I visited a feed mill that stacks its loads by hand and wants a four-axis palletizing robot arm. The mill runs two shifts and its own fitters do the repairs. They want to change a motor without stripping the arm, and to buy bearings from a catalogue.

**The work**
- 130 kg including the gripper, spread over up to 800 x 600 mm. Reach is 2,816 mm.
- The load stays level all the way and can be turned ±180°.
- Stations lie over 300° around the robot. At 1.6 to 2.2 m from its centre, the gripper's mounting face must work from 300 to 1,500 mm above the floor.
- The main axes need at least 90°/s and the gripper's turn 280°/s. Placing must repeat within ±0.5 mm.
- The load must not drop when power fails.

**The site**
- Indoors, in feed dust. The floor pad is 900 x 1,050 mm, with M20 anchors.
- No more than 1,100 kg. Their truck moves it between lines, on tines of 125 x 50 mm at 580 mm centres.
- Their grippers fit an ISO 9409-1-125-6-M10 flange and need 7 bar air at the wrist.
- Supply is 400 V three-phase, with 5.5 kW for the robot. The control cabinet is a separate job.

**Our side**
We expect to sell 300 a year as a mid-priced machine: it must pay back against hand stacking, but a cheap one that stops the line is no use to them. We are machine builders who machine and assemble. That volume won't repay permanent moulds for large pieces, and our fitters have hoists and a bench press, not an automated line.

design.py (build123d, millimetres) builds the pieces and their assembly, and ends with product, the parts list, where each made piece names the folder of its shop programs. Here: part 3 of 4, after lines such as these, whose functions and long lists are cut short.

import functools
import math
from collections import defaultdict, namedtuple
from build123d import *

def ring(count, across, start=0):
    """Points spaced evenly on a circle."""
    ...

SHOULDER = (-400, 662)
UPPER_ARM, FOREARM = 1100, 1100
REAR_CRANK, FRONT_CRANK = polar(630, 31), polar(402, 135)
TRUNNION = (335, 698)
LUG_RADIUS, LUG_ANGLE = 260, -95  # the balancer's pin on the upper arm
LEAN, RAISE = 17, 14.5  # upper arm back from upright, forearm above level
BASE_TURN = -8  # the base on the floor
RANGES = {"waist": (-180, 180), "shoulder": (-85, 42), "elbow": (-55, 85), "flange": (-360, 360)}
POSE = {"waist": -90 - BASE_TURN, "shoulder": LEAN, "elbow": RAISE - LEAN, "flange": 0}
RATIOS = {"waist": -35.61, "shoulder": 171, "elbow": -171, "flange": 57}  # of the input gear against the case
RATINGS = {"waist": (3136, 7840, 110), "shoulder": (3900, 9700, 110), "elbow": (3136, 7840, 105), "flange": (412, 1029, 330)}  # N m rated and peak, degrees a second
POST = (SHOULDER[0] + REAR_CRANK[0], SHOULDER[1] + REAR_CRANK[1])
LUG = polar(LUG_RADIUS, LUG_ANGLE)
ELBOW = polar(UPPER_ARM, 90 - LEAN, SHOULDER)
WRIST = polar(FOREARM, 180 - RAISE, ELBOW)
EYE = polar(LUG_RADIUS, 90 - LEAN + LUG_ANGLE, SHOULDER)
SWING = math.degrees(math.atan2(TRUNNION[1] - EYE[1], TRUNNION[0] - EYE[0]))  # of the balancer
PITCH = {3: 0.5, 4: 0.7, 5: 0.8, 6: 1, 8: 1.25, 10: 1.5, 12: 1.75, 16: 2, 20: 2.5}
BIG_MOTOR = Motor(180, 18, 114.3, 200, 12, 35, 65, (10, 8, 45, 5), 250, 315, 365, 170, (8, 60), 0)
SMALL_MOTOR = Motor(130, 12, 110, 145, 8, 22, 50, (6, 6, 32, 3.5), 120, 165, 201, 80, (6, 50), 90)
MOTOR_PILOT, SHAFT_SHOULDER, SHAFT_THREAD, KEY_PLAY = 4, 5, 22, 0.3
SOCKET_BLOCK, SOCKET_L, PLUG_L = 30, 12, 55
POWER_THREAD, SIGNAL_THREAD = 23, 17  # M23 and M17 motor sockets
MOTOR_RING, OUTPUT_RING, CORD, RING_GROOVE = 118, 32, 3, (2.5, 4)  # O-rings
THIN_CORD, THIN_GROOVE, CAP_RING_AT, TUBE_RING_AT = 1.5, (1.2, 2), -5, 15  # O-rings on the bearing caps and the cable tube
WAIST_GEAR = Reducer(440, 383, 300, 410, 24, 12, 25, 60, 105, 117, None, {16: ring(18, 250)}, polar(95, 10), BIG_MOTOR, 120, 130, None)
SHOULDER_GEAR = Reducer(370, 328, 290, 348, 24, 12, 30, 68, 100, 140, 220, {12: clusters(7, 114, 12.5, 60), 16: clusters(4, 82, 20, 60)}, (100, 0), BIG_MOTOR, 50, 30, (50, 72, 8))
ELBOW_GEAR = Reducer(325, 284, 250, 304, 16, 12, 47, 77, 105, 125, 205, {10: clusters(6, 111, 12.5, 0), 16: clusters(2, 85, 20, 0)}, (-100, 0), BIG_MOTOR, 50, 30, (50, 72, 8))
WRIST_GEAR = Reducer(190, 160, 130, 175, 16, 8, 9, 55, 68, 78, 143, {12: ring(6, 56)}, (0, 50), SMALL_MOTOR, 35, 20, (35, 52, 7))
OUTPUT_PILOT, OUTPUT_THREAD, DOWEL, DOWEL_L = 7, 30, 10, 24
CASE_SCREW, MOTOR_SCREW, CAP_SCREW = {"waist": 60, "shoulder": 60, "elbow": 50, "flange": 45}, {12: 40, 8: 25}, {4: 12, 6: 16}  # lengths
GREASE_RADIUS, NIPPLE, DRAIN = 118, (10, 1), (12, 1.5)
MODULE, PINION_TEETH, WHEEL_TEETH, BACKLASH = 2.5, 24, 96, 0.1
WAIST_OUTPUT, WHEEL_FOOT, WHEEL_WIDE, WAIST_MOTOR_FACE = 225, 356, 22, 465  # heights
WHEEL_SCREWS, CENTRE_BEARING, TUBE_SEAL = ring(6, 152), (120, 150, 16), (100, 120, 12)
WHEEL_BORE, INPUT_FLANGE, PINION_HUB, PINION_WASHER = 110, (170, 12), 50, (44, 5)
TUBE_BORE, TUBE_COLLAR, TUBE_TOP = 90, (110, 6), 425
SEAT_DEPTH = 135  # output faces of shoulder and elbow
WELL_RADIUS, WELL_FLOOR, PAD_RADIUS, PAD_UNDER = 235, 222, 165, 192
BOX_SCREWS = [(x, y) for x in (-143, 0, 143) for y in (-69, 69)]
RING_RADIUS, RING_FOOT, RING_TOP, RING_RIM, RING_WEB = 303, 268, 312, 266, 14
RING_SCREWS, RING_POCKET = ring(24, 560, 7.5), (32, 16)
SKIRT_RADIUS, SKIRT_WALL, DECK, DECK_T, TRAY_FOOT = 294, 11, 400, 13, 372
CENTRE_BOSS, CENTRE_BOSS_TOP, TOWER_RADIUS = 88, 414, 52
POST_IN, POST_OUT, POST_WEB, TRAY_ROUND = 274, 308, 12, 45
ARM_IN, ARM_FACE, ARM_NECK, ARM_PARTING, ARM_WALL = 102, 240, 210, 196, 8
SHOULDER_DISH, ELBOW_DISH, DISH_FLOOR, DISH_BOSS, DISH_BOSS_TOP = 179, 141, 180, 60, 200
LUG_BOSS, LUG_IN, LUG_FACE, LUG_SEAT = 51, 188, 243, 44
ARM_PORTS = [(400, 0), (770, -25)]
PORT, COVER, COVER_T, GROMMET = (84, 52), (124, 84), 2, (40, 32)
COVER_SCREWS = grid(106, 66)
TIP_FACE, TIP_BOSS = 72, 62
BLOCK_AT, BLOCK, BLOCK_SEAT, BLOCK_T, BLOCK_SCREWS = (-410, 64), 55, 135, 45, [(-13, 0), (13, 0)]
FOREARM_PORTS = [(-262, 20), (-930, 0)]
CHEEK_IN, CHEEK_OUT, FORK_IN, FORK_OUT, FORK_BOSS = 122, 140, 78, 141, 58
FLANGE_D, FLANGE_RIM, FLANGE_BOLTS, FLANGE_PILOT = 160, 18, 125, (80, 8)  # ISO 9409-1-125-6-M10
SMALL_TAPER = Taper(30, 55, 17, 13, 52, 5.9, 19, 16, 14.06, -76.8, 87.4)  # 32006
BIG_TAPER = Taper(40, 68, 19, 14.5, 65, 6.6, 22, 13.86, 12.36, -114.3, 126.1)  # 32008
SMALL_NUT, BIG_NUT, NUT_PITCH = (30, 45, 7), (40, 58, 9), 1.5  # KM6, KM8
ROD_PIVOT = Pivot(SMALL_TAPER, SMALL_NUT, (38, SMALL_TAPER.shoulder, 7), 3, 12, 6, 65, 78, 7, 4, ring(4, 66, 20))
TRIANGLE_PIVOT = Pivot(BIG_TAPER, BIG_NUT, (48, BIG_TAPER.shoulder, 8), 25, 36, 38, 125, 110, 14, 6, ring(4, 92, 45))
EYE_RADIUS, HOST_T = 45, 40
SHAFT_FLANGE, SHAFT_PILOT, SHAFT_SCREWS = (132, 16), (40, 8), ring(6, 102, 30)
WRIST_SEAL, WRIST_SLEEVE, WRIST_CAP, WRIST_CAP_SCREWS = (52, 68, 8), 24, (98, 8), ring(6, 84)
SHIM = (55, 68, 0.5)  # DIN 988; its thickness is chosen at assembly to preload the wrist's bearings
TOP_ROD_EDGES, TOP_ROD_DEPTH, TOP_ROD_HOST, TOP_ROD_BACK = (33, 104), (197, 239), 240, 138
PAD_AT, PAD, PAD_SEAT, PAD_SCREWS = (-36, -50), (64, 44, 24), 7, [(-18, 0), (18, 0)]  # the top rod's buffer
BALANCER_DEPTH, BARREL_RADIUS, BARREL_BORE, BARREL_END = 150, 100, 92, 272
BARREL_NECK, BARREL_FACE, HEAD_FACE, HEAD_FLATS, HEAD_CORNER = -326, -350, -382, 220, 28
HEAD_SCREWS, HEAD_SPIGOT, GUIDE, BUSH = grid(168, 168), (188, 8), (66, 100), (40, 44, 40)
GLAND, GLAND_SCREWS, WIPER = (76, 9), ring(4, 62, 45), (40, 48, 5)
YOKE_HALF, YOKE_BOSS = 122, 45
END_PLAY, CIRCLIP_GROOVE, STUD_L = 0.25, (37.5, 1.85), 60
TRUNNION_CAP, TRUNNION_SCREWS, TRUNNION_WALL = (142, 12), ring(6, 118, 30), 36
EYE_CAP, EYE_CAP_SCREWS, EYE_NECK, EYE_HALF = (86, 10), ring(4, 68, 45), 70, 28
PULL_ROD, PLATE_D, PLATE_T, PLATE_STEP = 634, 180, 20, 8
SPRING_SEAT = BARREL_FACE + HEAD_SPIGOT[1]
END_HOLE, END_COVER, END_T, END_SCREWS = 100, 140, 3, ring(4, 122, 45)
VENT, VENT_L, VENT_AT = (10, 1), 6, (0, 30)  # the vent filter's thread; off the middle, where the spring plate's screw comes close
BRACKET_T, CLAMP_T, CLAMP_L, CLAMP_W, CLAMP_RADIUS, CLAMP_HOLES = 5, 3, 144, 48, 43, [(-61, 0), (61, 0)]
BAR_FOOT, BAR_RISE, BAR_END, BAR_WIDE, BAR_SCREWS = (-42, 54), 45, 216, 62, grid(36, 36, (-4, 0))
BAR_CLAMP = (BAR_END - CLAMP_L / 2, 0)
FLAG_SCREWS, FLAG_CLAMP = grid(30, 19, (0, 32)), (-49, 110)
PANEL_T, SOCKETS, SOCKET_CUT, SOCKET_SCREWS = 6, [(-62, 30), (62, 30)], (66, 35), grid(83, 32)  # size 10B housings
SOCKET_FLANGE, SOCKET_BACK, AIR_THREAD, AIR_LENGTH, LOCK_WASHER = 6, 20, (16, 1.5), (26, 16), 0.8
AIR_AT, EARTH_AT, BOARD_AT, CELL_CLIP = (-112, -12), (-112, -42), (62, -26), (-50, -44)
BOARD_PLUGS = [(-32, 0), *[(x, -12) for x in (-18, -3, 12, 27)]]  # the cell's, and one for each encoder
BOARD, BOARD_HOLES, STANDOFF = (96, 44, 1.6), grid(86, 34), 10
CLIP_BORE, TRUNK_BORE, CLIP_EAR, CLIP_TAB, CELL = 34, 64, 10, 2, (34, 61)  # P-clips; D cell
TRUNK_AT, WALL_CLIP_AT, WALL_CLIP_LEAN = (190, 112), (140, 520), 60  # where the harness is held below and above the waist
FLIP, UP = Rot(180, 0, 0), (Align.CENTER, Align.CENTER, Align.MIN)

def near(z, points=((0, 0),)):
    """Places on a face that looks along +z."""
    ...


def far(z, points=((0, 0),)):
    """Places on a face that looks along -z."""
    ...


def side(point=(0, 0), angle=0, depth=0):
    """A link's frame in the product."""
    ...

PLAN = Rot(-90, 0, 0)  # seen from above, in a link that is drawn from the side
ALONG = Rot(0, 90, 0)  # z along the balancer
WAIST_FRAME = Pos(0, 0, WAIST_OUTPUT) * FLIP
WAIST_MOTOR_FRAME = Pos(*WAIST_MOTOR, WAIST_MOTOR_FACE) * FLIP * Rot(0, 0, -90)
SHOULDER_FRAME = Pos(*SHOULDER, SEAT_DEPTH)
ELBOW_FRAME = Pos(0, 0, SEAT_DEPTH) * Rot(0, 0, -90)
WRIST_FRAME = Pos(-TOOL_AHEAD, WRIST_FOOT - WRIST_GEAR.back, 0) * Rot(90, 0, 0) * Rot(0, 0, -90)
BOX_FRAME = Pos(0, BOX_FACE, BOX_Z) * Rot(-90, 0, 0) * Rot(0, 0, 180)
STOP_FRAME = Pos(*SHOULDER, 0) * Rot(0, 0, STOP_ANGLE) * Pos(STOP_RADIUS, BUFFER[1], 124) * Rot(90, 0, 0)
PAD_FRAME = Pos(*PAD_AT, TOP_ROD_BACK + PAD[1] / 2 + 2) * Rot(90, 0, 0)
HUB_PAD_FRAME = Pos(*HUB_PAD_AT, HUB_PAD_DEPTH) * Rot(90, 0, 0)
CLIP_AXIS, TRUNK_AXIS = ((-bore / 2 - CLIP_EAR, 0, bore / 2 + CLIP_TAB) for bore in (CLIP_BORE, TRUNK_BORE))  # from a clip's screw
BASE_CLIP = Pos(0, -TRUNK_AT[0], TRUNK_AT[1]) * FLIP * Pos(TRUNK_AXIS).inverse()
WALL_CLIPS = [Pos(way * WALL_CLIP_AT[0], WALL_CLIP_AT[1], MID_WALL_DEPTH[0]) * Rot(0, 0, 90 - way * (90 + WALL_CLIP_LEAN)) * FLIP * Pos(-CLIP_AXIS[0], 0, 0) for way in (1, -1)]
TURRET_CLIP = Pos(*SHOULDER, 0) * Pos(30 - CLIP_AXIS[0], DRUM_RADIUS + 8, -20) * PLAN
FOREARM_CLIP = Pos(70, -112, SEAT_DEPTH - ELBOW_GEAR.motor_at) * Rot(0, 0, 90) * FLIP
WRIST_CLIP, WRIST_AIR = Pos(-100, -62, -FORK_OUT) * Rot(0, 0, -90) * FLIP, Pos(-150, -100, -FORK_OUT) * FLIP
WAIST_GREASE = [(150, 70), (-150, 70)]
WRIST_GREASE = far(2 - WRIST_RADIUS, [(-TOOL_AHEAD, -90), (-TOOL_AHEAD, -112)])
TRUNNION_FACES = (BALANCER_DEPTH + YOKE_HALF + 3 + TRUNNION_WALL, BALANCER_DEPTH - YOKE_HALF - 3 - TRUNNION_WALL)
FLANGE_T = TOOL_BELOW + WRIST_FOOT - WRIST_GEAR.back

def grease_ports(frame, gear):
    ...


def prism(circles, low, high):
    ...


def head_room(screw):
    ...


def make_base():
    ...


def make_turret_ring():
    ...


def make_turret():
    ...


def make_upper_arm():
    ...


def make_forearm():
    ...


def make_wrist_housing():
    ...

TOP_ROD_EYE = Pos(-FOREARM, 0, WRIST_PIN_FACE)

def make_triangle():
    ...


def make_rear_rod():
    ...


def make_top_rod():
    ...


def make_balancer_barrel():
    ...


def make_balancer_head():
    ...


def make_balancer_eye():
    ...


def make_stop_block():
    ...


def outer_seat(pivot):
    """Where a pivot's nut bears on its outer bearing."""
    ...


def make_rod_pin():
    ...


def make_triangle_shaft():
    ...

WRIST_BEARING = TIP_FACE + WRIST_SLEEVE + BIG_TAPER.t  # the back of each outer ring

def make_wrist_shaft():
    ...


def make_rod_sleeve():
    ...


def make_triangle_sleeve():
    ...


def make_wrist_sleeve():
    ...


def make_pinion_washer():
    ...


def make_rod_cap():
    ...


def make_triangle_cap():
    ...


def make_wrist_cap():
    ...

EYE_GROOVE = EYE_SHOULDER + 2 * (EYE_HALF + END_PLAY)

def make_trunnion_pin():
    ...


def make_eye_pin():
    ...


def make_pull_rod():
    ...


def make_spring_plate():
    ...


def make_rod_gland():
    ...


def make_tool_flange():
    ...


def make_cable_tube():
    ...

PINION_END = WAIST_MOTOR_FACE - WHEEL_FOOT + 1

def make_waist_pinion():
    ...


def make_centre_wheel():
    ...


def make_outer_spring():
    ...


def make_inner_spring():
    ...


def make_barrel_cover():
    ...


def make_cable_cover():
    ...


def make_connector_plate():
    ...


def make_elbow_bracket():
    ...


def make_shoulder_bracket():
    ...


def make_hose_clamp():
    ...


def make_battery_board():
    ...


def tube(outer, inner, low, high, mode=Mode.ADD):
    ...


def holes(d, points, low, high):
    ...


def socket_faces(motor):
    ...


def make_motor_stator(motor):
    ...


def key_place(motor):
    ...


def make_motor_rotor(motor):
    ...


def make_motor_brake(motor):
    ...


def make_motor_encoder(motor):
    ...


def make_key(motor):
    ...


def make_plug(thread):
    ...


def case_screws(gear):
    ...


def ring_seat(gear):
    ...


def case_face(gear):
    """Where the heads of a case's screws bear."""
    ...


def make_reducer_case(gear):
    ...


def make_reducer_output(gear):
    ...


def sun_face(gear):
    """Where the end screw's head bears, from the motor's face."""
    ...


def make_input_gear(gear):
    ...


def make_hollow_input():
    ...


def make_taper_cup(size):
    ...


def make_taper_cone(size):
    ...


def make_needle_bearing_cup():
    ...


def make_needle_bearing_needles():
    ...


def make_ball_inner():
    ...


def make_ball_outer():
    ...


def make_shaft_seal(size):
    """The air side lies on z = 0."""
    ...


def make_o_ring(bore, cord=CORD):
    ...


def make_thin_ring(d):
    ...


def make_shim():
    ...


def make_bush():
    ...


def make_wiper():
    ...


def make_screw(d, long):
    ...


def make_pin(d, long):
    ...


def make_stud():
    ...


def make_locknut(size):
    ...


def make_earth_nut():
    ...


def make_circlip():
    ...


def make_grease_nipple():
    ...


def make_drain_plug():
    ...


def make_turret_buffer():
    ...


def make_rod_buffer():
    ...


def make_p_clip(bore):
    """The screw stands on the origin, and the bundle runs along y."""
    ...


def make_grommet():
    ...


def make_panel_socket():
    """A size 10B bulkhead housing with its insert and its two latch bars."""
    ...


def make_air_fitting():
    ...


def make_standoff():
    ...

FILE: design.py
def make_cell():
    with BuildPart() as cell:
        Cylinder(CELL[0] / 2, CELL[1])
        fillet(cell.edges().filter_by(GeomType.CIRCLE), 1.5)
    return cell.part


def make_lock_washer():
    with BuildPart() as washer:
        tube(15, 8.4, 0, LOCK_WASHER)
        holes(2.4, ring(8, 15), 0, LOCK_WASHER)
    return washer.part


def make_earth_lug():
    with BuildPart() as terminal:
        add(prism([(0, 0, 7), (14, 0, 3)], 0, 1))
        with Locations(Pos(17, 0, 3.2) * ALONG):
            Cylinder(3, 10)
        holes(8.4, [(0, 0)], 0, 1)
    return terminal.part


# ---- The links in the product
BASE, TURRET = Rot(0, 0, BASE_TURN), side()
ARM, FORE, HAND, TRIANGLE = side(SHOULDER, 90 - LEAN), side(ELBOW, -RAISE), side(WRIST), side(ELBOW)
REAR_ROD, TOP_ROD = side(POST, 90 - LEAN), TRIANGLE * Pos(*FRONT_CRANK) * Rot(0, 0, -RAISE)
BARREL, PULL = side(TRUNNION, SWING, BALANCER_DEPTH), side(EYE, SWING, BALANCER_DEPTH)
PANEL = BASE * BOX_FRAME
MOTORS = {"waist": (BIG_MOTOR, WAIST_MOTOR_FRAME),
          "shoulder": (BIG_MOTOR, TURRET * SHOULDER_FRAME * Pos(0, 0, -SHOULDER_GEAR.motor_at)),
          "elbow": (BIG_MOTOR, FORE * ELBOW_FRAME * Pos(0, 0, -ELBOW_GEAR.motor_at)),
          "flange": (SMALL_MOTOR, HAND * WRIST_FRAME * Pos(0, 0, -WRIST_GEAR.motor_at))}
PIVOTS = {"post": REAR_ROD * Pos(0, 0, POST_OUT), "rear": REAR_ROD * Pos(UPPER_ARM, 0, POST_OUT), "front": TRIANGLE * Pos(*FRONT_CRANK, TOP_ROD_HOST),
          "wrist": TOP_ROD * TOP_ROD_EYE, "elbow": TRIANGLE * Pos(0, 0, DISH_FLOOR)}

# ---- Assembly. Each call sets copies on a body, and gives the steps that bring them there
PLACES, BODIES, JOINS, COUPLES, DRIVES = defaultdict(list), defaultdict(list), [], [], []
DRIVEN = {"waist": "turret", "shoulder": "upper arm", "elbow": "forearm"}


def point(frame, *at):
    return [round(v, 4) for v in (frame * Pos(*at)).position]


def heading(frame, way=(0, 0, 1)):
    return [round(v, 6) + 0 for v in ((frame * Pos(*way)).position - frame.position).normalized()]


def put(name, body, places):
    places = places if isinstance(places, list) else [places]
    names = [f"{name}-{len(PLACES[name]) + k + 1}" for k in range(len(places))]
    PLACES[name] += places
    BODIES[body] += names
    return names


def step(names, frame, travel):
    """They come along the frame's z; from below it, if the travel is negative."""
    return {"put": names, "from": heading(frame, (0, 0, travel)), "travel": abs(travel)}


def fit(name, body, places, travel, join=None):
    """join: the copy that they are pressed into or onto."""
    names = put(name, body, places)
    JOINS.extend([copy, join, "press"] for copy in names if join)
    return step(names, PLACES[name][-1], travel)


def screws(body, places, d, long, kind="Screw"):
    return fit(f"{kind} M{d}x{long}", body, places, long + 2 * d)


def locked(screwing, *into):
    """With thread locker."""
    JOINS.extend([copy, other, "glue"] for copy in screwing["put"] for other in into)
    return screwing


def group(name, *steps):
    return {"group": name, "steps": list(steps)}


def last(name):
    return f"{name}-{len(PLACES[name])}"


def hinged(name, fixed, moving, frame, travel, seats):
    """A bearing of two pieces: (piece, body) for each, and the copies that they are pressed to."""
    names = [put(f"{name} {piece}", body, frame)[0] for piece, body in (fixed, moving)]
    JOINS.extend([copy, seat, "press"] for copy, seat in zip(names, seats) if seat)
    return step(names, frame, travel)


def greased(body, places):
    return [fit("Grease nipple", body, places[0], 20), fit("Drain plug", body, places[1], 25)]


def motor_group(axis, body):
    """A motor on the bench, with its key and the ring in its face."""
    motor, frame = MOTORS[axis]
    size, shaft = "Big" if motor is BIG_MOTOR else "Small", frame * Rot(0, 0, 180 / PINION_TEETH * (axis == "waist"))
    unit = [put(f"{size} motor {part}", body, frame)[0] for part in ("stator", "brake", "encoder")] + put(f"{size} motor rotor", f"{axis} rotor", shaft)
    rated, peak, speed = RATINGS[axis]
    DRIVES.append({"joint": axis, "by": [unit[0], unit[-1]], "rated": rated, "peak": peak, "speed": speed, "brake": True})
    return group(f"{axis} motor", {"put": unit}, fit(f"{size} key", f"{axis} rotor", shaft * key_place(motor), 20),
                 fit("Motor ring", body, frame * Pos(0, 0, CORD / 2 - RING_GROOVE[0]), 80))


def motor_mounted(axis, body):
    motor, frame = MOTORS[axis]
    power, signal = frame * socket_faces(motor)
    return [step([f"@{axis} motor"], frame, -150), screws(body, frame * far(-motor.flange, ring(4, motor.bolts, 45)), motor.screw, MOTOR_SCREW[motor.screw]),
            fit("Power plug", body, power, SOCKET_L + 3), fit("Encoder plug", body, signal, SOCKET_L + 3)]


def reducer_group(axis, gear, frame, case_body, output_body, input_body, input_frame, turn=0):
    """A reducer on the bench, with its O-ring and dowel; turn: of the output against the case."""
    name, output = axis.capitalize(), frame * Rot(0, 0, turn)
    unit = put(f"{name} reducer case", case_body, frame) + put(f"{name} reducer output", output_body, output) + put(f"{name} input gear", input_body, input_frame)
    COUPLES.append({"follows": input_body, "drive": axis, "ratio": RATIOS[axis], "between": [unit[2], unit[1]], "unit": True})
    return group(f"{axis} reducer", {"put": unit}, fit(f"{name} reducer ring", case_body, frame * Pos(0, 0, ring_seat(gear)), -60),
                 fit("Dowel", output_body, output * Pos(*gear.dowel, -DOWEL_L / 2), 20, unit[1]),
                 *([] if gear is WAIST_GEAR else [fit("Output ring", output_body, output * Pos(0, 0, CORD / 2 - RING_GROOVE[0]), 20)]))


def drive(axis, gear, frame, casting, body, output_body, turn=0):
    """Motor and reducer on one axis, from both ends of a casting's gear room."""
    motor, motor_frame = MOTORS[axis]
    seal = "Big input seal" if motor is BIG_MOTOR else "Small input seal"
    groups = [reducer_group(axis, gear, frame, body, output_body, f"{axis} rotor", motor_frame, turn), motor_group(axis, body)]
    steps = [fit(seal, body, motor_frame * Pos(0, 0, MOTOR_PILOT + 2), -30, casting), step([f"@{axis} reducer"], frame, 200),
             screws(body, frame * near(case_face(gear), case_screws(gear)), gear.screw, CASE_SCREW[axis]), *motor_mounted(axis, body)]
    # The input gear stays on the motor's shaft when a motor is changed; here it goes in with its reducer
    return groups, steps + [locked(fit("Screw M{}x{}".format(*motor.end_screw), f"{axis} rotor", motor_frame * Pos(0, 0, sun_face(gear)), gear.motor_at), DRIVES[-1]["by"][1])]


def output_screws(axis, gear, frame, body, thick, kind="Screw"):
    return [screws(body, frame * near(thick - head_room(d), points), d, 5 * ((thick - head_room(d) + OUTPUT_THREAD - 3) // 5), kind) for d, points in gear.holes.items()]


def capped(name, body, frame, thick, points, d, long, kind="Screw"):
    return [fit(name, body, frame, 40), screws(body, frame * near(thick - head_room(d), points), d, long, kind)]


def ringed(name, ring_name, body, frame, at, travel):
    """A piece that gets its O-ring on the bench, and then goes in."""
    first = put(name, body, frame)
    return [group(first[0], {"put": first}, fit(ring_name, body, frame * Pos(0, 0, at), math.copysign(travel, at))), step([f"@{first[0]}"], frame, -math.copysign(travel, at))]


def bearing_capped(name, size, body, frame, thick, points, d, long, kind="Screw"):
    return [*ringed(name, f"{size} cap ring", body, frame, CAP_RING_AT, 40), screws(body, frame * near(thick - head_room(d), points), d, long, kind)]


def rod_pin(place, host, casting):
    frame = PIVOTS[place]
    return [fit("Rod pin", host, frame, 60, casting), fit("Small locknut", host, frame * far(-HOST_T), 12)]


def pivot_eye(place, pivot, host, pin, body, casting):
    """On the bench, with the eye on an anvil: the seal, the inner bearing, the sleeve and the outer bearing's cup."""
    frame, inner = PIVOTS[place], pivot.collar + pivot.taper.t
    size, family = ("Small", "Rod") if pivot is ROD_PIVOT else ("Big", "Triangle")
    return [fit(f"{family} seal", body, frame * Pos(0, 0, pivot.gap + 1), -20, casting),
            hinged(f"{size} taper", ("cup", body), ("cone", host), frame * far(inner)[0], -pivot.face, (casting, pin)),
            fit(f"{family} sleeve", body, frame * Pos(0, 0, inner), pivot.face), fit(f"{size} taper cup", body, frame * Pos(0, 0, inner + pivot.sleeve), pivot.face, casting)]


def pivot_closed(place, pivot, host, pin, body, cap, kind="Screw"):
    """Once a tube through the open eye has pushed the inner cone onto its pin: the outer cone, the nut and the cap."""
    frame, size = PIVOTS[place], "Small" if pivot is ROD_PIVOT else "Big"
    return [fit(f"{size} taper cone", host, frame * Pos(0, 0, outer_seat(pivot) - pivot.taper.t), pivot.face, pin),
            fit(f"{size} locknut", host, frame * Pos(0, 0, outer_seat(pivot)), 25),
            *bearing_capped(cap, size, body, frame * Pos(0, 0, pivot.face), pivot.cap_t, pivot.screws, pivot.screw, CAP_SCREW[pivot.screw], kind)]


def port_covers(body, frame, depth, points):
    steps = []
    for place in frame * far(depth, points):
        steps += [fit("Cable cover", body, place, 20), fit("Grommet", body, place * Pos(0, 0, COVER_T), 20), screws(body, place * near(COVER_T, COVER_SCREWS), 5, 12)]
        JOINS.append([last("Grommet"), last("Cable cover"), "snap"])
    return steps


def clipped(body, frame, long=8, name="P-clip"):
    return [fit(name, body, frame, 20), screws(body, frame * near(CLIP_TAB), 6, long)]


def clamped(name, body, frame):
    return [fit(name, body, frame, 30), screws(body, frame * near(CLAMP_T, CLAMP_HOLES), 5, 8)]


def waist_steps():
    gear, wheel, output = WAIST_GEAR, Pos(0, 0, WHEEL_FOOT), BASE * WAIST_FRAME
    reducer = reducer_group("waist", gear, WAIST_FRAME, "turret", "base", "centre wheel", WAIST_FRAME, -BASE_TURN)
    reducer["steps"] += [fit("Centre wheel", "centre wheel", wheel, 30), screws("centre wheel", wheel * near(WHEEL_WIDE - head_room(8), WHEEL_SCREWS), 8, 25),
                         hinged("Centre bearing", ("outer ring", "turret"), ("inner ring", "centre wheel"), wheel * Pos(0, 0, WHEEL_WIDE + 2), 30, (None, "Centre wheel-1")),
                         fit("Turret ring", "turret", Pos(), 150), screws("turret", WAIST_FRAME * near(-gear.front, case_screws(gear)), gear.screw, CASE_SCREW["waist"])]
    pedestal = group("pedestal", {"put": put("Turret", "turret", TURRET)}, fit("Tube seal", "turret", far(CENTRE_BOSS_TOP - 1)[0], -30, "Turret-1"), step(["@waist reducer"], Pos(), -200),
                     screws("turret", far(RING_FOOT + RING_POCKET[1], RING_SCREWS), 12, 50), *ringed("Cable tube", "Tube ring", "base", Pos(0, 0, WAIST_OUTPUT), TUBE_RING_AT, 220),
                     fit("Base", "base", BASE, -150), *output_screws("waist", gear, output, "base", WAIST_OUTPUT - PAD_UNDER), *clipped("base", BASE * BASE_CLIP, name="Trunk clip"))
    motor, shaft = motor_group("waist", "turret"), PLACES["Big motor rotor"][-1]
    motor["steps"] += [fit("Waist pinion", "waist rotor", shaft, 80), fit("Pinion washer", "waist rotor", shaft * Pos(0, 0, PINION_END), 10),
                       locked(screws("waist rotor", shaft * near(PINION_END + PINION_WASHER[1]), 8, 70), last("Big motor rotor"))]
    COUPLES.append({"follows": "waist rotor", "drive": "centre wheel", "ratio": -WHEEL_TEETH / PINION_TEETH, "between": ["Waist pinion-1", "Centre wheel-1"]})
    return [reducer, pedestal, motor, {"put": ["@pedestal"]}, *motor_mounted("waist", "turret"), *greased("turret", near(DECK + 4, WAIST_GREASE))]


def shoulder_steps():
    frame = TURRET * SHOULDER_FRAME
    groups, steps = drive("shoulder", SHOULDER_GEAR, frame, "Turret-1", "turret", "upper arm", 90 - LEAN)
    return [*groups, *steps, *greased("turret", grease_ports(frame, SHOULDER_GEAR)), fit("Turret buffer", "turret", TURRET * STOP_FRAME, 20),
            *[s for place in (TURRET_CLIP, *WALL_CLIPS) for s in clipped("turret", TURRET * place)], *rod_pin("post", "turret", "Turret-1")]


def balancer_steps():
    axis, rod, gland = BARREL * ALONG, PULL * ALONG * Pos(0, 0, EYE_NECK), BARREL * ALONG * far(HEAD_FACE - 1)[0]
    needles = lambda cup_body, pin_body, frame, travel, seat: hinged("Needle bearing", ("cup", cup_body), ("needles", pin_body), frame, travel, (seat, None))
    eye = group("eye", {"put": put("Balancer eye", "pull rod", PULL)},
                *[needles("pull rod", "upper arm", PULL * at, -30, "Balancer eye-1") for at in (*far(EYE_HALF - 0.5), *near(0.5 - EYE_HALF))],
                locked(fit("Stud", "pull rod", rod * Pos(0, 0, STUD_L / 2), 40), "Balancer eye-1", "Pull rod-1"))
    # A press shortens the springs while the plate is screwed on, and a split spacer on the rod holds them until the eye is pinned; both are left out
    spring = group("spring rod", {"put": put("Balancer head", "barrel", axis)},
                   fit("Bush", "barrel", axis * Pos(0, 0, HEAD_FACE), -50, "Balancer head-1"), fit("Bush", "barrel", axis * Pos(0, 0, HEAD_FACE + GUIDE[1] - BUSH[2] - 1), 50, "Balancer head-1"),
                   fit("Wiper", "barrel", gland, 10), *capped("Rod gland", "barrel", gland, GLAND[1], GLAND_SCREWS, 5, 12),
                   fit("Pull rod", "pull rod", rod, 200), step(["@eye"], axis, -40),
                   fit("Inner spring", "barrel", axis * Pos(0, 0, SPRING_SEAT), 580), fit("Outer spring", "barrel", axis * Pos(0, 0, SPRING_SEAT), 580),
                   fit("Spring plate", "pull rod", rod * Pos(0, 0, PULL_ROD), 30), locked(screws("pull rod", rod * near(PULL_ROD + PLATE_T), 20, 50), "Pull rod-1"))
    barrel = group("balancer", {"put": put("Balancer barrel", "barrel", BARREL)},
                   *[needles("barrel", "turret", BARREL * at, -30, "Balancer barrel-1") for at in (*far(YOKE_HALF - 0.5), *near(0.5 - YOKE_HALF))],
                   step(["@spring rod"], axis, -640), screws("barrel", axis * far(HEAD_FACE + head_room(12), HEAD_SCREWS), 12, 40, "Shear bolt"),
                   fit("Barrel cover", "barrel", axis * Pos(0, 0, BARREL_END), 20), screws("barrel", axis * near(BARREL_END + END_T, END_SCREWS), 6, 12, "Shear bolt"),
                   fit("Vent filter", "barrel", axis * Pos(*VENT_AT, BARREL_END + END_T), 20))
    steps = [eye, spring, barrel, step(["@balancer"], Pos(), 600)]
    for face in TURRET * (near(TRUNNION_FACES[0], [TRUNNION]) + far(TRUNNION_FACES[1], [TRUNNION])):
        steps += [fit("Trunnion pin", "turret", face, 80), screws("turret", face * near(TRUNNION_CAP[1] - head_room(8), TRUNNION_SCREWS), 8, 20)]
    return steps


def upper_arm_steps():
    pin, bar = ARM * Pos(*LUG, LUG_FACE), ARM * Rot(0, 0, LUG_ANGLE) * Pos(0, 0, DISH_BOSS_TOP)
    arm = group("upper arm", {"put": put("Upper arm", "upper arm", ARM)}, *port_covers("upper arm", ARM, ARM_IN - 2, ARM_PORTS))
    steps = [arm, step(["@upper arm"], ARM, 300), *output_screws("shoulder", SHOULDER_GEAR, ARM * Pos(0, 0, SEAT_DEPTH), "upper arm", DISH_FLOOR - SEAT_DEPTH, "Painted screw"),
             fit("Eye pin", "upper arm", pin, 150), screws("upper arm", pin * near(EYE_CAP[1] - head_room(6), EYE_CAP_SCREWS), 6, 16),
             fit("Circlip", "upper arm", pin * far(-EYE_GROOVE - 0.05), 15),
             fit("Shoulder bracket", "upper arm", bar, 60), screws("upper arm", bar * near(BRACKET_T, BAR_SCREWS), 6, 16), *clamped("Black clamp", "upper arm", bar * Pos(*BAR_CLAMP, BAR_RISE + BRACKET_T))]
    return steps


def forearm_steps():
    frame, block = FORE * ELBOW_FRAME, FORE * Pos(*BLOCK_AT, BLOCK_SEAT)
    first = {"put": put("Forearm", "forearm", FORE)}
    groups, steps = drive("elbow", ELBOW_GEAR, frame, "Forearm-1", "forearm", "upper arm", 180 - LEAN + RAISE)
    arm = group("forearm", first, *steps, *greased("forearm", grease_ports(frame, ELBOW_GEAR)), *port_covers("forearm", FORE, SEAT_DEPTH - ELBOW_GEAR.motor_at, FOREARM_PORTS),
                *clipped("forearm", FORE * FOREARM_CLIP), *capped("Stop block", "forearm", block, BLOCK_T, BLOCK_SCREWS, 10, 55))
    return [*groups, arm, step(["@forearm"], FORE, -200), *output_screws("elbow", ELBOW_GEAR, ARM * Pos(UPPER_ARM, 0, SEAT_DEPTH), "upper arm", DISH_FLOOR - 2 - SEAT_DEPTH)]


def wrist_steps():
    frame, sides = HAND * WRIST_FRAME, (HAND, HAND * FLIP)
    first = {"put": put("Wrist housing", "wrist", HAND)}
    groups, steps = drive("flange", WRIST_GEAR, frame, "Wrist housing-1", "wrist", "flange")
    wrist = group("wrist", first, *steps, fit("Tool flange", "flange", frame, 30),
                  screws("flange", frame * near(FLANGE_T - FLANGE_PILOT[1] - head_room(12), WRIST_GEAR.holes[12]), 12, 45), *greased("wrist", HAND * WRIST_GREASE),
                  *[fit("Wrist seal", "wrist", lug * Pos(0, 0, FORK_IN + 2), 70, "Wrist housing-1") for lug in sides], *rod_pin("wrist", "wrist", "Wrist housing-1"),
                  *clipped("wrist", HAND * WRIST_CLIP, 12), fit("Air fitting", "wrist", HAND * WRIST_AIR, 30))
    steps = [*groups, wrist, {"put": ["@wrist"], "from": heading(FORE, (-1, 0, 0)), "travel": 300}, fit("Wrist shaft", "forearm", HAND, 280)]
    for lug in sides:  # both cones are pressed on while an anvil still reaches the shaft's other end
        steps += [fit("Wrist sleeve", "forearm", lug * Pos(0, 0, TIP_FACE), 80),
                  hinged("Big taper", ("cup", "wrist"), ("cone", "forearm"), lug * far(WRIST_BEARING)[0], -60, (None, "Wrist shaft-1"))]
    for lug in sides:
        steps += [fit("Shim", "wrist", lug * Pos(0, 0, WRIST_BEARING), 35), fit("Big locknut", "forearm", lug * Pos(0, 0, WRIST_BEARING), 35),
                  *bearing_capped("Wrist cap", "Big", "wrist", lug * Pos(0, 0, FORK_OUT), WRIST_CAP[1], WRIST_CAP_SCREWS, 5, 16)]
    return steps


def linkage_steps():
    pads, shaft, cap = TOP_ROD * [PAD_FRAME, HUB_PAD_FRAME], ARM * Pos(UPPER_ARM, 0, DISH_FLOOR), TRIANGLE * Pos(0, 0, DISH_FLOOR + TRIANGLE_PIVOT.face + TRIANGLE_PIVOT.cap_t)
    wrist, elbow = ("wrist", ROD_PIVOT, "wrist", "Rod pin-2", "top rod"), ("elbow", TRIANGLE_PIVOT, "upper arm", "Triangle shaft-1", "triangle")
    front, post, back = ("front", ROD_PIVOT, "top rod", "Rod pin-3", "triangle"), ("post", ROD_PIVOT, "turret", "Rod pin-1", "rear rod"), ("rear", ROD_PIVOT, "triangle", "Rod pin-4", "rear rod")
    top = group("top rod", {"put": put("Top rod", "top rod", TOP_ROD)}, *pivot_eye(*wrist, "Top rod-1"), *rod_pin("front", "top rod", "Top rod-1"),
                *[s for pad in pads for s in (fit("Rod buffer", "top rod", pad, 20), screws("top rod", pad * near(PAD_SEAT, PAD_SCREWS), 6, 16))])
    triangle = group("triangle", {"put": put("Triangle", "triangle", TRIANGLE)}, *pivot_eye(*elbow, "Triangle-1"), *pivot_eye(*front, "Triangle-1"), *rod_pin("rear", "triangle", "Triangle-1"))
    rear = group("rear rod", {"put": put("Rear rod", "rear rod", REAR_ROD)}, *pivot_eye(*post, "Rear rod-1"), *pivot_eye(*back, "Rear rod-1"))
    return [top, step(["@top rod"], TURRET, 150), *pivot_closed(*wrist, "Black rod cap"),
            *capped("Triangle shaft", "upper arm", shaft, SHAFT_FLANGE[1], SHAFT_SCREWS, 10, 25), triangle, step(["@triangle"], TURRET, 200),
            *pivot_closed(*elbow, "Triangle cap", "Zinc screw"), *pivot_closed(*front, "Grey rod cap"), rear, step(["@rear rod"], TURRET, 150),
            *pivot_closed(*post, "Black rod cap"), *pivot_closed(*back, "Grey rod cap"),
            fit("Elbow bracket", "triangle", cap, 20), screws("triangle", cap * near(BRACKET_T, FLAG_SCREWS), 5, 12), *clamped("Grey clamp", "triangle", cap * Pos(*FLAG_CLAMP, BRACKET_T))]


BOARD_FRAME, CELL_FRAME, EARTH_FRAME = PANEL * far(-STANDOFF, [BOARD_AT])[0], PANEL * far(0, [CELL_CLIP])[0] * Rot(0, 0, 90), PANEL * far(-LOCK_WASHER, [EARTH_AT])[0]


def panel_steps():
    steps = [{"put": put("Connector plate", "base", PANEL)}]
    for name, place in zip(("Power socket", "Signal socket"), PANEL * near(PANEL_T, SOCKETS)):
        steps += [fit(name, "base", place, 30), screws("base", place * near(SOCKET_FLANGE, SOCKET_SCREWS), 4, 12)]
    steps += [fit("Earth lock washer", "base", PANEL * far(0, [EARTH_AT]), 10), fit("Earth lug", "base", EARTH_FRAME, 10), screws("base", EARTH_FRAME * near(1), 8, 20, "Earth screw"),
              fit("Earth nut", "base", PANEL * Pos(*EARTH_AT, PANEL_T), 20), fit("Standoff", "base", BOARD_FRAME * near(-STANDOFF, BOARD_HOLES), 10),
              fit("Battery board", "base", BOARD_FRAME, 10), screws("base", BOARD_FRAME * near(BOARD[2], BOARD_HOLES), 3, 6),
              *clipped("base", CELL_FRAME), fit("Cell", "base", CELL_FRAME * Pos(CLIP_AXIS) * PLAN, 45), fit("Air fitting", "base", PANEL * Pos(*AIR_AT, PANEL_T), 30)]
    JOINS.append(["Cell-1", last("P-clip"), "clamp"])
    return [group("panel", *steps), step(["@panel"], PANEL, 80), screws("base", PANEL * near(PANEL_T, BOX_SCREWS), 6, 16)]


# ---- Cables. A route is a list of (body, point, direction)
def via(body, frame, at, way):
    return body, Vector(point(frame, *at)), Vector(heading(frame, way))


def bundle(route, x, y):
    """The strand of a bundle that starts x across and y above its middle."""
    across, strand = route[0][2].cross(Vector(0, 0, 1)), []
    for (_, _, before), (body, at, way) in zip(route[:1] + route, route):
        if before.cross(way).length > 1e-6:
            across = across.rotate(Axis((0, 0, 0), before.cross(way)), before.get_angle(way))
        strand.append((body, at + across * x + across.cross(way) * y, way))
    return strand


def cable(d, finish, route):
    return {"d": d, "finish": finish, "through": [[body, [round(v, 1) for v in at], [round(v, 3) for v in way]] for body, at, way in route]}


def plug_end(axis, body, k):
    motor, frame = MOTORS[axis]
    return via(body, frame * socket_faces(motor)[k], (0, 0, PLUG_L), (0, 0, -1))


def cables():
    ports, motor_face = far(ARM_IN - 2, ARM_PORTS), SEAT_DEPTH - ELBOW_GEAR.motor_at
    # The loop in the base lets the connector plate be drawn out, to change the cell
    trunk = [via("base", BASE, (60, 170, 85), (0.4, -1, 0)), via("base", BASE, (190, -190, 80), (0, -1, 0)), via("base", BASE, (95, -285, 98), (-1, 0, 0.2)), via("base", BASE * BASE_CLIP, TRUNK_AXIS, (0, -1, 0)),
             via("base", BASE, (0, -85, TRUNK_AT[1]), (0, 1, 0)), via("base", BASE, (0, 0, PAD_UNDER), (0, 0, 1)), via("turret", Pos(), (0, 0, TUBE_TOP), (0, 0, 1))]
    upper = trunk + [via("turret", Pos(), (-45, 34, 570), (-0.5, 0, 1)), via("turret", Pos(), (-170, 32, 800), (-0.5, 0, 1)), via("turret", Pos(), (-285, -50, 912), (-1, -0.1, 0)),
                     via("turret", TURRET * TURRET_CLIP, CLIP_AXIS, (0, 1, 0)), via("turret", Pos(), (-368, 200, 905), (0.1, 1, 0.2)), via("turret", Pos(), (-328, 280, 980), (0.5, 0, 1)),
                     via("upper arm", ARM * ports[0], (0, 0, 290), (0, 0, -1)), via("upper arm", ARM * ports[0], (0, 0, 0), (0, 0, -1)),
                     via("upper arm", ARM, (ARM_PORTS[0][0] + 75, -5, 172), (1, 0, 0)), via("upper arm", ARM, (ARM_PORTS[1][0] - 75, -20, 172), (1, 0, 0)),
                     via("upper arm", ARM * ports[1], (0, 0, 0), (0, 0, 1)), via("upper arm", ARM * ports[1], (10, 10, 160), (0.2, 0.2, 1)),
                     via("forearm", FORE, (150, -190, -140), (0, 1, 0.4)), via("forearm", FORE * FOREARM_CLIP, CLIP_AXIS, (0, -1, 0))]
    ports = far(motor_face, FOREARM_PORTS)
    lower = upper + [via("forearm", FORE, (-70, -135, -100), (-1, 0.3, -0.2)), via("forearm", FORE, (-205, -35, -150), (-1, 1, 0)), via("forearm", FORE * ports[0], (0, 0, 0), (0, 0, -1)),
                     via("forearm", FORE, (-335, 50, -8), (-1, 0.1, 0)), via("forearm", FORE, (-580, 48, -5), (-1, 0, 0)), via("forearm", FORE, (-862, 0, -8), (-1, 0, 0)),
                     via("forearm", FORE * ports[1], (0, 0, 0), (0, 0, 1)), via("forearm", FORE * ports[1], (0, 0, 100), (0, 0, 1)),
                     via("wrist", HAND, (40, -35, -230), (-1, 0, 0.3)), via("wrist", HAND * WRIST_CLIP, CLIP_AXIS, (0, 1, 0))]
    runs = []
    on_turret = lambda *bends: [via("turret", Pos(), at, way) for at, way in bends]
    on_wall = lambda k, x, z: via("turret", TURRET * WALL_CLIPS[k] * Pos(x, 0, z), CLIP_AXIS, (0, 2 * k - 1, 0))
    # Each motor's power and encoder cable: the route that they share with the others, and for each its diameter, its place in the bundle and its last bends
    for axis, body, route, strands in (
            ("waist", "turret", trunk, ((13, (23, -2), [on_wall(0, 0, 4), *on_turret(((200, 100, 550), (0, 1, 0)), ((95, 250, 540), (-1, 0.1, 0)))]),
                                        (7, (17, 13), [on_wall(0, -7, -2), *on_turret(((195, 100, 575), (0, 1, 0.2)), ((70, 268, 640), (-1, 0.1, 0.8)))]))),
            ("shoulder", "turret", trunk, ((13, (-24, -2), [on_wall(1, 0, 4), *on_turret(((-195, 92, 560), (-0.3, 1, 0.3)))]), (7, (-17, 14), [on_wall(1, -7, -2), *on_turret(((-185, 90, 580), (-0.3, 1, 0.4)))]))),
            ("elbow", "forearm", upper, ((13, (-7.5, 0), []), (7, (-3.5, 10.5), [via("forearm", FORE, (19, -108, -170), (-0.1, 0.2, -1))]))),
            ("flange", "wrist", lower, ((10, (5, 6.5), [via("wrist", HAND, (-180, 0, -205), (-1, 0.7, 0))]), (7, (-2, -10.5), [via("wrist", HAND, (-190, 65, -205), (-0.5, 1, 0))])))):
        for k, (d, place, bends) in enumerate(strands):
            start = via("base", PANEL, (SOCKETS[k][0] + 15 * list(MOTORS).index(axis) - 22, SOCKETS[k][1], PANEL_T - SOCKET_BACK), (0, 0, -1))
            runs.append(cable(d, "black rubber", [start, *bundle(route, *place), *bends, plug_end(axis, body, k)]))
    runs.append(cable(8, "blue plastic", [via("base", PANEL, (*AIR_AT, PANEL_T - AIR_LENGTH[0]), (0, 0, -1)), *bundle(lower, 5.5, -4), via("wrist", HAND, (-165, -24, -208), (-0.3, 0, -1)),
                                          via("wrist", HAND, (-165, -64, -252), (0.3, -1, 0)), via("wrist", HAND * WRIST_AIR, (0, 0, AIR_LENGTH[1]), (0, 0, -1))]))
    back = lambda k, x, y, way=1: via("base", PANEL, (SOCKETS[k][0] + x, SOCKETS[k][1] + y, PANEL_T - SOCKET_BACK), (0, 0, way))
    runs.append(cable(5, "green plastic", [via("base", EARTH_FRAME, (22, 0, 3.2), (1, 0, 0)), via("base", PANEL, (-64, -40, -30), (0, 0.1, -1)), via("base", PANEL, (-73, -10, -62), (-0.2, 1, 0)), back(0, -20, -11)]))
    runs.append(cable(6, "grey plastic", [back(1, -24, 11, -1), via("base", PANEL, (0, SOCKETS[0][1] + 11, -55), (-1, 0, 0)), back(0, 24, 11)]))  # the brakes' pairs, to join the power cables
    cell = CELL_FRAME * Pos(CLIP_AXIS) * PLAN
    for way, finish in ((1, "black plastic"), (-1, "red plastic")):
        runs.append(cable(1.6, finish, [via("base", cell, (0, 0, way * CELL[1] / 2), (0, 0, way)), via("base", cell, (0, -14, way * (CELL[1] / 2 + 12)), (0, -1, 0)),
                                        via("base", PANEL, (BOARD_AT[0] - 60, -22 + 3 * way, -48), (1, 0, 0)),
                                        via("base", BOARD_FRAME, (BOARD_PLUGS[0][0] + way, BOARD_PLUGS[0][1], BOARD[2]), (0, 0, -1))]))
    for k, plug in enumerate(BOARD_PLUGS[1:]):
        runs.append(cable(3, "grey plastic", [via("base", BOARD_FRAME, (*plug, BOARD[2]), (0, 0, 1)), via("base", BOARD_FRAME, (plug[0] - 2, plug[1] - 17, 24), (0, -1, 0)), back(1, 12 * k - 18, -11)]))
    return runs


def copies(name, piece):
    return [place * piece for place in PLACES[name]]


def made(folder, material, finish, **more):
    return {"folder": folder, "material": material, "finish": finish, **more}


def bought(name, material, finish, grams, threads=(), **more):
    return {"bought": name, "material": material, "finish": finish, "grams": grams, **({"threads": list(threads)} if threads else {}), **more}


def thread(male, d, pitch, frame, long):
    """From the frame's origin, along its z."""
    return {"male": male, "d": d, "pitch": pitch, "from": point(frame, 0, 0, 0), "to": point(frame, 0, 0, long)}


def hinge(name, on, frame, limits=None, **more):
    if limits:
        more["range"] = [limit - POSE[name] for limit in RANGES[name]]
    return {"name": name, "type": "hinge", "on": on, "moves": DRIVEN.get(name, name), "at": point(frame, 0, 0, 0), "axis": heading(frame), **more}

def pieces():
    iron, light, steel, alloy, hard, sheet = "ductile iron", "aluminium A356", "steel C45", "alloy steel 42CrMo4", "case-hardening steel 16MnCr5", "mild steel S235"
    yellow, black, grey, bright = "#f8b81e paint", "blackened steel", "zinc steel", "bright steel"
    table = {name: made(name.lower().replace(" ", "_").replace("-", "_"), material, finish) for material, finish, names in (
        (iron, yellow, "Base, Turret ring, Turret, Upper arm, Triangle, Rear rod, Top rod, Balancer barrel, Balancer head, Balancer eye"),
        (light, yellow, "Forearm, Wrist housing"),
        (alloy, bright, "Rod pin, Triangle shaft, Wrist shaft, Wrist sleeve"),
        (steel, bright, "Rod sleeve, Triangle sleeve, Pinion washer, Spring plate, Cable tube"),
        (steel, black, "Wrist cap, Black rod cap, Tool flange"),
        (steel, grey, "Triangle cap, Grey rod cap, Stop block"),
        (steel, yellow, "Rod gland"),
        (hard, black, "Trunnion pin, Eye pin"),
        (hard, bright, "Waist pinion, Centre wheel"),
        ("hardened shaft steel", "ground steel", "Pull rod"),
        ("spring steel", "black paint", "Outer spring, Inner spring"),
        (sheet, yellow, "Barrel cover, Cable cover"),
        (sheet, grey, "Connector plate, Elbow bracket"),
        (sheet, "black paint", "Shoulder bracket"),
        ("FR4", "green plastic", "Battery board")) for name in names.split(", ")}
    table["Base"]["inside"] = "black paint"
    table |= {"Black clamp": made("hose_clamp", sheet, "black paint"), "Grey clamp": made("hose_clamp", sheet, "dark grey paint")}
    for size, motor, name, grams in (("Big", BIG_MOTOR, "AC servo motor 4.5 kW, 28.6 N m, to 4500 rpm, 400 V, with oil seal, thermal protector, 24 V brake of 43 N m and absolute encoder", (16500, 6000, 3700, 800)),
                                     ("Small", SMALL_MOTOR, "AC servo motor 1.8 kW, 11.5 N m, to 4500 rpm, 400 V, with oil seal, thermal protector, 24 V brake and absolute encoder", (5200, 2000, 1400, 400))):
        power, signal = (thread(True, d, 1, face, SOCKET_L) for d, face in zip((POWER_THREAD, SIGNAL_THREAD), socket_faces(motor)))
        end = thread(False, motor.end_screw[0], PITCH[motor.end_screw[0]], far(motor.shaft_l)[0], SHAFT_THREAD)
        table |= {f"{size} motor stator": bought(name, "steel", "black paint", grams[0], [power]), f"{size} motor rotor": bought(name, "steel", bright, grams[1], [end]),
                  f"{size} motor brake": bought(name, "steel", "black paint", grams[2]), f"{size} motor encoder": bought(name, "aluminium", "black paint", grams[3], [signal]),
                  f"{size} key": bought("parallel key DIN6885 A {} x {} x {}, steel C45".format(*motor.key), steel, bright, round(math.prod(motor.key[:3]) * 0.0075))}
    for axis, gear, name, grams in (("Waist", WAIST_GEAR, "hollow cycloidal reducer size 320C, 35.61 to 1", (34000, 42000, 3500)), ("Shoulder", SHOULDER_GEAR, "cycloidal reducer size 450E, 171 to 1", (19000, 46500, 800)),
                                    ("Elbow", ELBOW_GEAR, "cycloidal reducer size 320E, 171 to 1", (14000, 29500, 800)), ("Flange", WRIST_GEAR, "cycloidal reducer size 40E, 57 to 1", (4000, 5000, 300))):
        tapping = [thread(False, d, PITCH[d], place, OUTPUT_THREAD) for d, points in gear.holes.items() for place in far(0, points)]
        flange = [thread(False, 8, PITCH[8], place, INPUT_FLANGE[1]) for place in near(WAIST_OUTPUT - WHEEL_FOOT, WHEEL_SCREWS) if gear is WAIST_GEAR]
        table |= {f"{axis} reducer case": bought(name, "steel", yellow if gear is WRIST_GEAR else black, grams[0]), f"{axis} reducer output": bought(name, "steel", bright, grams[1], tapping),
                  f"{axis} input gear": bought(name, "steel", bright, grams[2], flange), f"{axis} reducer ring": {"bought": f"ORING {gear.spigot - 2 * RING_GROOVE[0]:g}x{CORD}"}}
    for size, taper, number, grams, nut, km in (("Small", SMALL_TAPER, 32006, (56, 114, 45), SMALL_NUT, 6), ("Big", BIG_TAPER, 32008, (89, 181, 85), BIG_NUT, 8)):
        name = f"taper roller bearing {number}, {taper.bore} x {taper.od} x {taper.t}"
        table |= {f"{size} taper {part}": bought(name, "bearing steel 100Cr6", "ground steel", mass) for part, mass in zip(("cup", "cone"), grams)}
        table[f"{size} locknut"] = bought(f"self-locking bearing nut KM{km}, M{nut[0]}x{NUT_PITCH}", "steel", bright, grams[2], [thread(False, nut[0], NUT_PITCH, Pos(), nut[2])])
    for name, size, grams in (("Tube seal", TUBE_SEAL, 75), ("Big input seal", SHOULDER_GEAR.seal, 37), ("Small input seal", WRIST_GEAR.seal, 17), ("Rod seal", ROD_PIVOT.seal, 12),
                              ("Triangle seal", TRIANGLE_PIVOT.seal, 20), ("Wrist seal", WRIST_SEAL, 25)):
        table[name] = bought("rotary shaft seal {} x {} x {}, type A, nbr".format(*size), "rubber", "black rubber", grams)
    for name in PLACES:
        if "crew M" in name:
            table[name] = {"bought": f"ISO4762 {name.split()[-1]}", "finish": {"Screw": black, "Painted": yellow, "Zinc": grey, "Earth": grey}[name.split()[0]]}
    needle, ball = "sealed drawn cup needle bearing HK4020-2RS, 40 x 47 x 20", "deep groove ball bearing 61824, 120 x 150 x 16"
    table |= {
        "Needle bearing cup": bought(needle, "case-hardened sheet steel", bright, 28.05), "Needle bearing needles": bought(needle, "bearing steel 100Cr6 needles in a steel cage", bright, 22.95),
        "Centre bearing outer ring": bought(ball, "bearing steel 100Cr6", "ground steel", 250), "Centre bearing inner ring": bought(ball, "bearing steel 100Cr6", "ground steel", 330),
        "Bush": bought("wrapped composite bush 40 x 44 x 40", "mild steel strip with sintered bronze and PTFE lining", "tin-plated steel", 79),
        "Wiper": bought("rod wiper 40 x 48 x 5, polyurethane", "rubber", "black rubber", 3),
        "Shim": bought("shim ring DIN 988 {} x {} x {}".format(*SHIM), "spring steel", bright, 5),
        **{name: {"bought": f"ORING {d - 2 * THIN_CORD:g}x{THIN_CORD}"} for name, d in (("Small cap ring", SMALL_TAPER.od), ("Big cap ring", BIG_TAPER.od), ("Tube ring", TUBE_SEAL[0]))},
        "Motor ring": {"bought": f"ORING {MOTOR_RING}x{CORD}"}, "Output ring": {"bought": f"ORING {OUTPUT_RING}x{CORD}"}, "Dowel": {"bought": f"ISO2338 {DOWEL}x{DOWEL_L}"}, "Stud": {"bought": f"ROD M20x{STUD_L}"}, "Earth nut": {"bought": "ISO4032 M8"},
        "Circlip": bought("shaft circlip DIN 471 40 x 1.75, groove 37.5 x 1.85", "spring steel", "blackened spring steel", 6, flexible=True),
        **{f"Shear bolt M{d}x{long}": bought(f"shear-off bolt M{d} x {long}, 8.8, conical head", "steel", black, grams, [thread(True, d, PITCH[d], FLIP, long)]) for d, long, grams in ((12, 40, 45), (6, 12, 4))},
        "Vent filter": bought("sintered bronze vent filter M10x1", "brass", "brass", 10, [thread(True, *VENT, FLIP, VENT_L)]),
        "Grease nipple": bought("cone-head lubricating nipple M10x1", "zinc steel", grey, 6, [thread(True, *NIPPLE, FLIP, 5.5)]),
        "Drain plug": bought("screw plug DIN908 M12x1.5, steel, hexagon socket 6, with its sealing ring", sheet, grey, 13, [thread(True, *DRAIN, FLIP, 12)]),
        "Turret buffer": bought("polyurethane stop buffer 38 x 16 with M8 stud", "polyurethane on steel", "#f8b81e plastic", 45, [thread(True, 8, PITCH[8], FLIP, 14)]),
        "Rod buffer": bought("polyurethane stop pad 64 x 44 x 24 on a steel plate", "polyurethane on steel", "black rubber", 190),
        "P-clip": bought("P-clip 34 mm, band 15 wide, rubber-lined steel, M6", "zinc steel", grey, 23), "Trunk clip": bought("P-clip 64 mm, band 15 wide, rubber-lined steel, M6", "zinc steel", grey, 38),
        "Grommet": bought("rubber grommet for a 40 mm hole, 40 x 32, 2 mm panel", "rubber", "black rubber", 7, flexible=True),
        "Power plug": bought("M23 motor power plug, 8 poles, 630 V 30 A, keyed", "brass", "nickel", 130, [thread(False, POWER_THREAD, 1, Pos(), SOCKET_L)]),
        "Encoder plug": bought("M17 encoder plug, 12 poles, keyed", "brass", "nickel", 60, [thread(False, SIGNAL_THREAD, 1, Pos(), SOCKET_L)]),
        "Power socket": bought("heavy-duty panel socket size 10B, three modules of 4 poles 690 V 40 A, with earth, keyed", "aluminium", "grey paint", 260),
        "Signal socket": bought("heavy-duty panel socket size 10B, 42 poles 10 A, keyed", "aluminium", "grey paint", 240),
        "Air fitting": bought("push-in bulkhead union M16x1.5, 8 mm tube, 10 bar", "brass", "nickel", 40, [thread(True, *AIR_THREAD, FLIP, AIR_LENGTH[0])]),
        "Earth lug": bought("crimped earth lug M8, 6 mm2", "copper", "tin", 4), "Earth lock washer": bought("toothed lock washer DIN 6797 A 8.4", "spring steel", grey, 0.7),
        "Standoff": bought("brass board pillar M3 x 10 with a stud of 6", "brass", "brass", 2, [thread(True, 3, PITCH[3], FLIP, 6), thread(False, 3, PITCH[3], far(STANDOFF)[0], 6)]),
        "Cell": bought("lithium thionyl chloride cell ER34615, 3.6 V 19 Ah, with leads and plug", "steel", "purple plastic", 105)}
    return table


if __name__ == "__main__":
    order = [*waist_steps(), *shoulder_steps(), *balancer_steps(), *upper_arm_steps(), *forearm_steps(), *wrist_steps(), *linkage_steps(), *panel_steps()]
    assembly = Compound(children=[
        *copies("Base", make_base()),  # Base
        *copies("Turret ring", make_turret_ring()),  # Turret ring
        *copies("Turret", make_turret()),  # Turret
        *copies("Upper arm", make_upper_arm()),  # Upper arm
        *copies("Triangle", make_triangle()),  # Triangle
        *copies("Rear rod", make_rear_rod()),  # Rear rod
        *copies("Top rod", make_top_rod()),  # Top rod
        *copies("Balancer barrel", make_balancer_barrel()),  # Balancer barrel
        *copies("Balancer head", make_balancer_head()),  # Balancer head
        *copies("Balancer eye", make_balancer_eye()),  # Balancer eye
        *copies("Forearm", make_forearm()),  # Forearm
        *copies("Wrist housing", make_wrist_housing()),  # Wrist housing
        *copies("Rod pin", make_rod_pin()),  # Rod pin
        *copies("Triangle shaft", make_triangle_shaft()),  # Triangle shaft
        *copies("Wrist shaft", make_wrist_shaft()),  # Wrist shaft
        *copies("Wrist sleeve", make_wrist_sleeve()),  # Wrist sleeve
        *copies("Rod sleeve", make_rod_sleeve()),  # Rod sleeve
        *copies("Triangle sleeve", make_triangle_sleeve()),  # Triangle sleeve
        *copies("Pinion washer", make_pinion_washer()),  # Pinion washer
        *copies("Spring plate", make_spring_plate()),  # Spring plate
        *copies("Cable tube", make_cable_tube()),  # Cable tube
        *copies("Wrist cap", make_wrist_cap()),  # Wrist cap
        *copies("Tool flange", make_tool_flange()),  # Tool flange
        *copies("Triangle cap", make_triangle_cap()),  # Triangle cap
        *copies("Stop block", make_stop_block()),  # Stop block
        *copies("Rod gland", make_rod_gland()),  # Rod gland
        *copies("Trunnion pin", make_trunnion_pin()),  # Trunnion pin
        *copies("Eye pin", make_eye_pin()),  # Eye pin
        *copies("Waist pinion", make_waist_pinion()),  # Waist pinion
        *copies("Centre wheel", make_centre_wheel()),  # Centre wheel
        *copies("Pull rod", make_pull_rod()),  # Pull rod
        *copies("Outer spring", make_outer_spring()),  # Outer spring
        *copies("Inner spring", make_inner_spring()),  # Inner spring
        *copies("Barrel cover", make_barrel_cover()),  # Barrel cover
        *copies("Cable cover", make_cable_cover()),  # Cable cover
        *copies("Connector plate", make_connector_plate()),  # Connector plate
        *copies("Elbow bracket", make_elbow_bracket()),  # Elbow bracket
        *copies("Shoulder bracket", make_shoulder_bracket()),  # Shoulder bracket
        *copies("Battery board", make_battery_board()),  # Battery board
        *copies("Black rod cap", make_rod_cap()),  # Black rod cap
        *copies("Grey rod cap", make_rod_cap()),  # Grey rod cap
        *copies("Black clamp", make_hose_clamp()),  # Black clamp
        *copies("Grey clamp", make_hose_clamp()),  # Grey clamp
        *copies("Big motor stator", make_motor_stator(BIG_MOTOR)),  # Big motor stator
        *copies("Big motor rotor", make_motor_rotor(BIG_MOTOR)),  # Big motor rotor
        *copies("Big motor brake", make_motor_brake(BIG_MOTOR)),  # Big motor brake
        *copies("Big motor encoder", make_motor_encoder(BIG_MOTOR)),  # Big motor encoder
        *copies("Big key", make_key(BIG_MOTOR)),  # Big key
        *copies("Small motor stator", make_motor_stator(SMALL_MOTOR)),  # Small motor stator
        *copies("Small motor rotor", make_motor_rotor(SMALL_MOTOR)),  # Small motor rotor
        *copies("Small motor brake", make_motor_brake(SMALL_MOTOR)),  # Small motor brake
        *copies("Small motor encoder", make_motor_encoder(SMALL_MOTOR)),  # Small motor encoder
        *copies("Small key", make_key(SMALL_MOTOR)),  # Small key
        *copies("Waist reducer case", make_reducer_case(WAIST_GEAR)),  # Waist reducer case
        *copies("Waist reducer output", make_reducer_output(WAIST_GEAR)),  # Waist reducer output
        *copies("Waist input gear", make_hollow_input()),  # Waist input gear
        *copies("Waist reducer ring", make_o_ring(WAIST_GEAR.spigot - 2 * RING_GROOVE[0])),  # Waist reducer ring
        *copies("Shoulder reducer case", make_reducer_case(SHOULDER_GEAR)),  # Shoulder reducer case
        *copies("Shoulder reducer output", make_reducer_output(SHOULDER_GEAR)),  # Shoulder reducer output
        *copies("Shoulder input gear", make_input_gear(SHOULDER_GEAR)),  # Shoulder input gear
        *copies("Shoulder reducer ring", make_o_ring(SHOULDER_GEAR.spigot - 2 * RING_GROOVE[0])),  # Shoulder reducer ring
        *copies("Elbow reducer case", make_reducer_case(ELBOW_GEAR)),  # Elbow reducer case
        *copies("Elbow reducer output", make_reducer_output(ELBOW_GEAR)),  # Elbow reducer output
        *copies("Elbow input gear", make_input_gear(ELBOW_GEAR)),  # Elbow input gear
        *copies("Elbow reducer ring", make_o_ring(ELBOW_GEAR.spigot - 2 * RING_GROOVE[0])),  # Elbow reducer ring
        *copies("Flange reducer case", make_reducer_case(WRIST_GEAR)),  # Flange reducer case
        *copies("Flange reducer output", make_reducer_output(WRIST_GEAR)),  # Flange reducer output
        *copies("Flange input gear", make_input_gear(WRIST_GEAR)),  # Flange input gear
        *copies("Flange reducer ring", make_o_ring(WRIST_GEAR.spigot - 2 * RING_GROOVE[0])),  # Flange reducer ring
        *copies("Small taper cup", make_taper_cup(SMALL_TAPER)),  # Small taper cup
        *copies("Small taper cone", make_taper_cone(SMALL_TAPER)),  # Small taper cone
        *copies("Small locknut", make_locknut(SMALL_NUT)),  # Small locknut
        *copies("Big taper cup", make_taper_cup(BIG_TAPER)),  # Big taper cup
        *copies("Big taper cone", make_taper_cone(BIG_TAPER)),  # Big taper cone
        *copies("Big locknut", make_locknut(BIG_NUT)),  # Big locknut
        *copies("Tube seal", make_shaft_seal(TUBE_SEAL)),  # Tube seal
        *copies("Big input seal", make_shaft_seal(SHOULDER_GEAR.seal)),  # Big input seal
        *copies("Small input seal", make_shaft_seal(WRIST_GEAR.seal)),  # Small input seal
        *copies("Rod seal", make_shaft_seal(ROD_PIVOT.seal)),  # Rod seal
        *copies("Triangle seal", make_shaft_seal(TRIANGLE_PIVOT.seal)),  # Triangle seal
        *copies("Wrist seal", make_shaft_seal(WRIST_SEAL)),  # Wrist seal
        *copies("Needle bearing cup", make_needle_bearing_cup()),  # Needle bearing cup
        *copies("Needle bearing needles", make_needle_bearing_needles()),  # Needle bearing needles
        *copies("Centre bearing outer ring", make_ball_outer()),  # Centre bearing outer ring
        *copies("Centre bearing inner ring", make_ball_inner()),  # Centre bearing inner ring
        *copies("Bush", make_bush()),  # Bush
        *copies("Wiper", make_wiper()),  # Wiper
        *copies("Output ring", make_o_ring(OUTPUT_RING)),  # Output ring
        *copies("Small cap ring", make_thin_ring(SMALL_TAPER.od)),  # Small cap ring
        *copies("Big cap ring", make_thin_ring(BIG_TAPER.od)),  # Big cap ring
        *copies("Tube ring", make_thin_ring(TUBE_SEAL[0])),  # Tube ring
        *copies("Shim", make_shim()),  # Shim
        *copies("Motor ring", make_o_ring(MOTOR_RING)),  # Motor ring
        *copies("Dowel", make_pin(DOWEL, DOWEL_L)),  # Dowel
        *copies("Stud", make_stud()),  # Stud
        *copies("Earth nut", make_earth_nut()),  # Earth nut
        *copies("Circlip", make_circlip()),  # Circlip
        *copies("Grease nipple", make_grease_nipple()),  # Grease nipple
        *copies("Drain plug", make_drain_plug()),  # Drain plug
        *copies("Turret buffer", make_turret_buffer()),  # Turret buffer
        *copies("Rod buffer", make_rod_buffer()),  # Rod buffer
        *copies("P-clip", make_p_clip(CLIP_BORE)),  # P-clip
        *copies("Trunk clip", make_p_clip(TRUNK_BORE)),  # Trunk clip
        *copies("Grommet", make_grommet()),  # Grommet
        *copies("Power plug", make_plug(POWER_THREAD)),  # Power plug
        *copies("Encoder plug", make_plug(SIGNAL_THREAD)),  # Encoder plug
        *copies("Power socket", make_panel_socket()),  # Power socket
        *copies("Signal socket", make_panel_socket()),  # Signal socket
        *copies("Air fitting", make_air_fitting()),  # Air fitting
        *copies("Earth lug", make_earth_lug()),  # Earth lug
        *copies("Earth lock washer", make_lock_washer()),  # Earth lock washer
        *copies("Earth screw M8x20", make_screw(8, 20)),  # Earth screw M8x20
        *copies("Standoff", make_standoff()),  # Standoff
        *copies("Cell", make_cell()),  # Cell
        *copies("Screw M3x6", make_screw(3, 6)),  # Screw M3x6
        *copies("Screw M4x12", make_screw(4, 12)),  # Screw M4x12
        *copies("Screw M5x8", make_screw(5, 8)),  # Screw M5x8
        *copies("Screw M5x12", make_screw(5, 12)),  # Screw M5x12
        *copies("Screw M5x16", make_screw(5, 16)),  # Screw M5x16
        *copies("Screw M6x8", make_screw(6, 8)),  # Screw M6x8
        *copies("Screw M6x12", make_screw(6, 12)),  # Screw M6x12
        *copies("Screw M6x16", make_screw(6, 16)),  # Screw M6x16
        *copies("Screw M6x50", make_screw(6, 50)),  # Screw M6x50
        *copies("Screw M8x20", make_screw(8, 20)),  # Screw M8x20
        *copies("Screw M8x25", make_screw(8, 25)),  # Screw M8x25
        *copies("Screw M8x45", make_screw(8, 45)),  # Screw M8x45
        *copies("Screw M8x60", make_screw(8, 60)),  # Screw M8x60
        *copies("Screw M8x70", make_screw(8, 70)),  # Screw M8x70
        *copies("Screw M10x25", make_screw(10, 25)),  # Screw M10x25
        *copies("Screw M10x55", make_screw(10, 55)),  # Screw M10x55
        *copies("Screw M12x40", make_screw(12, 40)),  # Screw M12x40
        *copies("Screw M12x45", make_screw(12, 45)),  # Screw M12x45
        *copies("Screw M12x50", make_screw(12, 50)),  # Screw M12x50
        *copies("Screw M12x60", make_screw(12, 60)),  # Screw M12x60
        *copies("Screw M16x40", make_screw(16, 40)),  # Screw M16x40
        *copies("Screw M16x50", make_screw(16, 50)),  # Screw M16x50
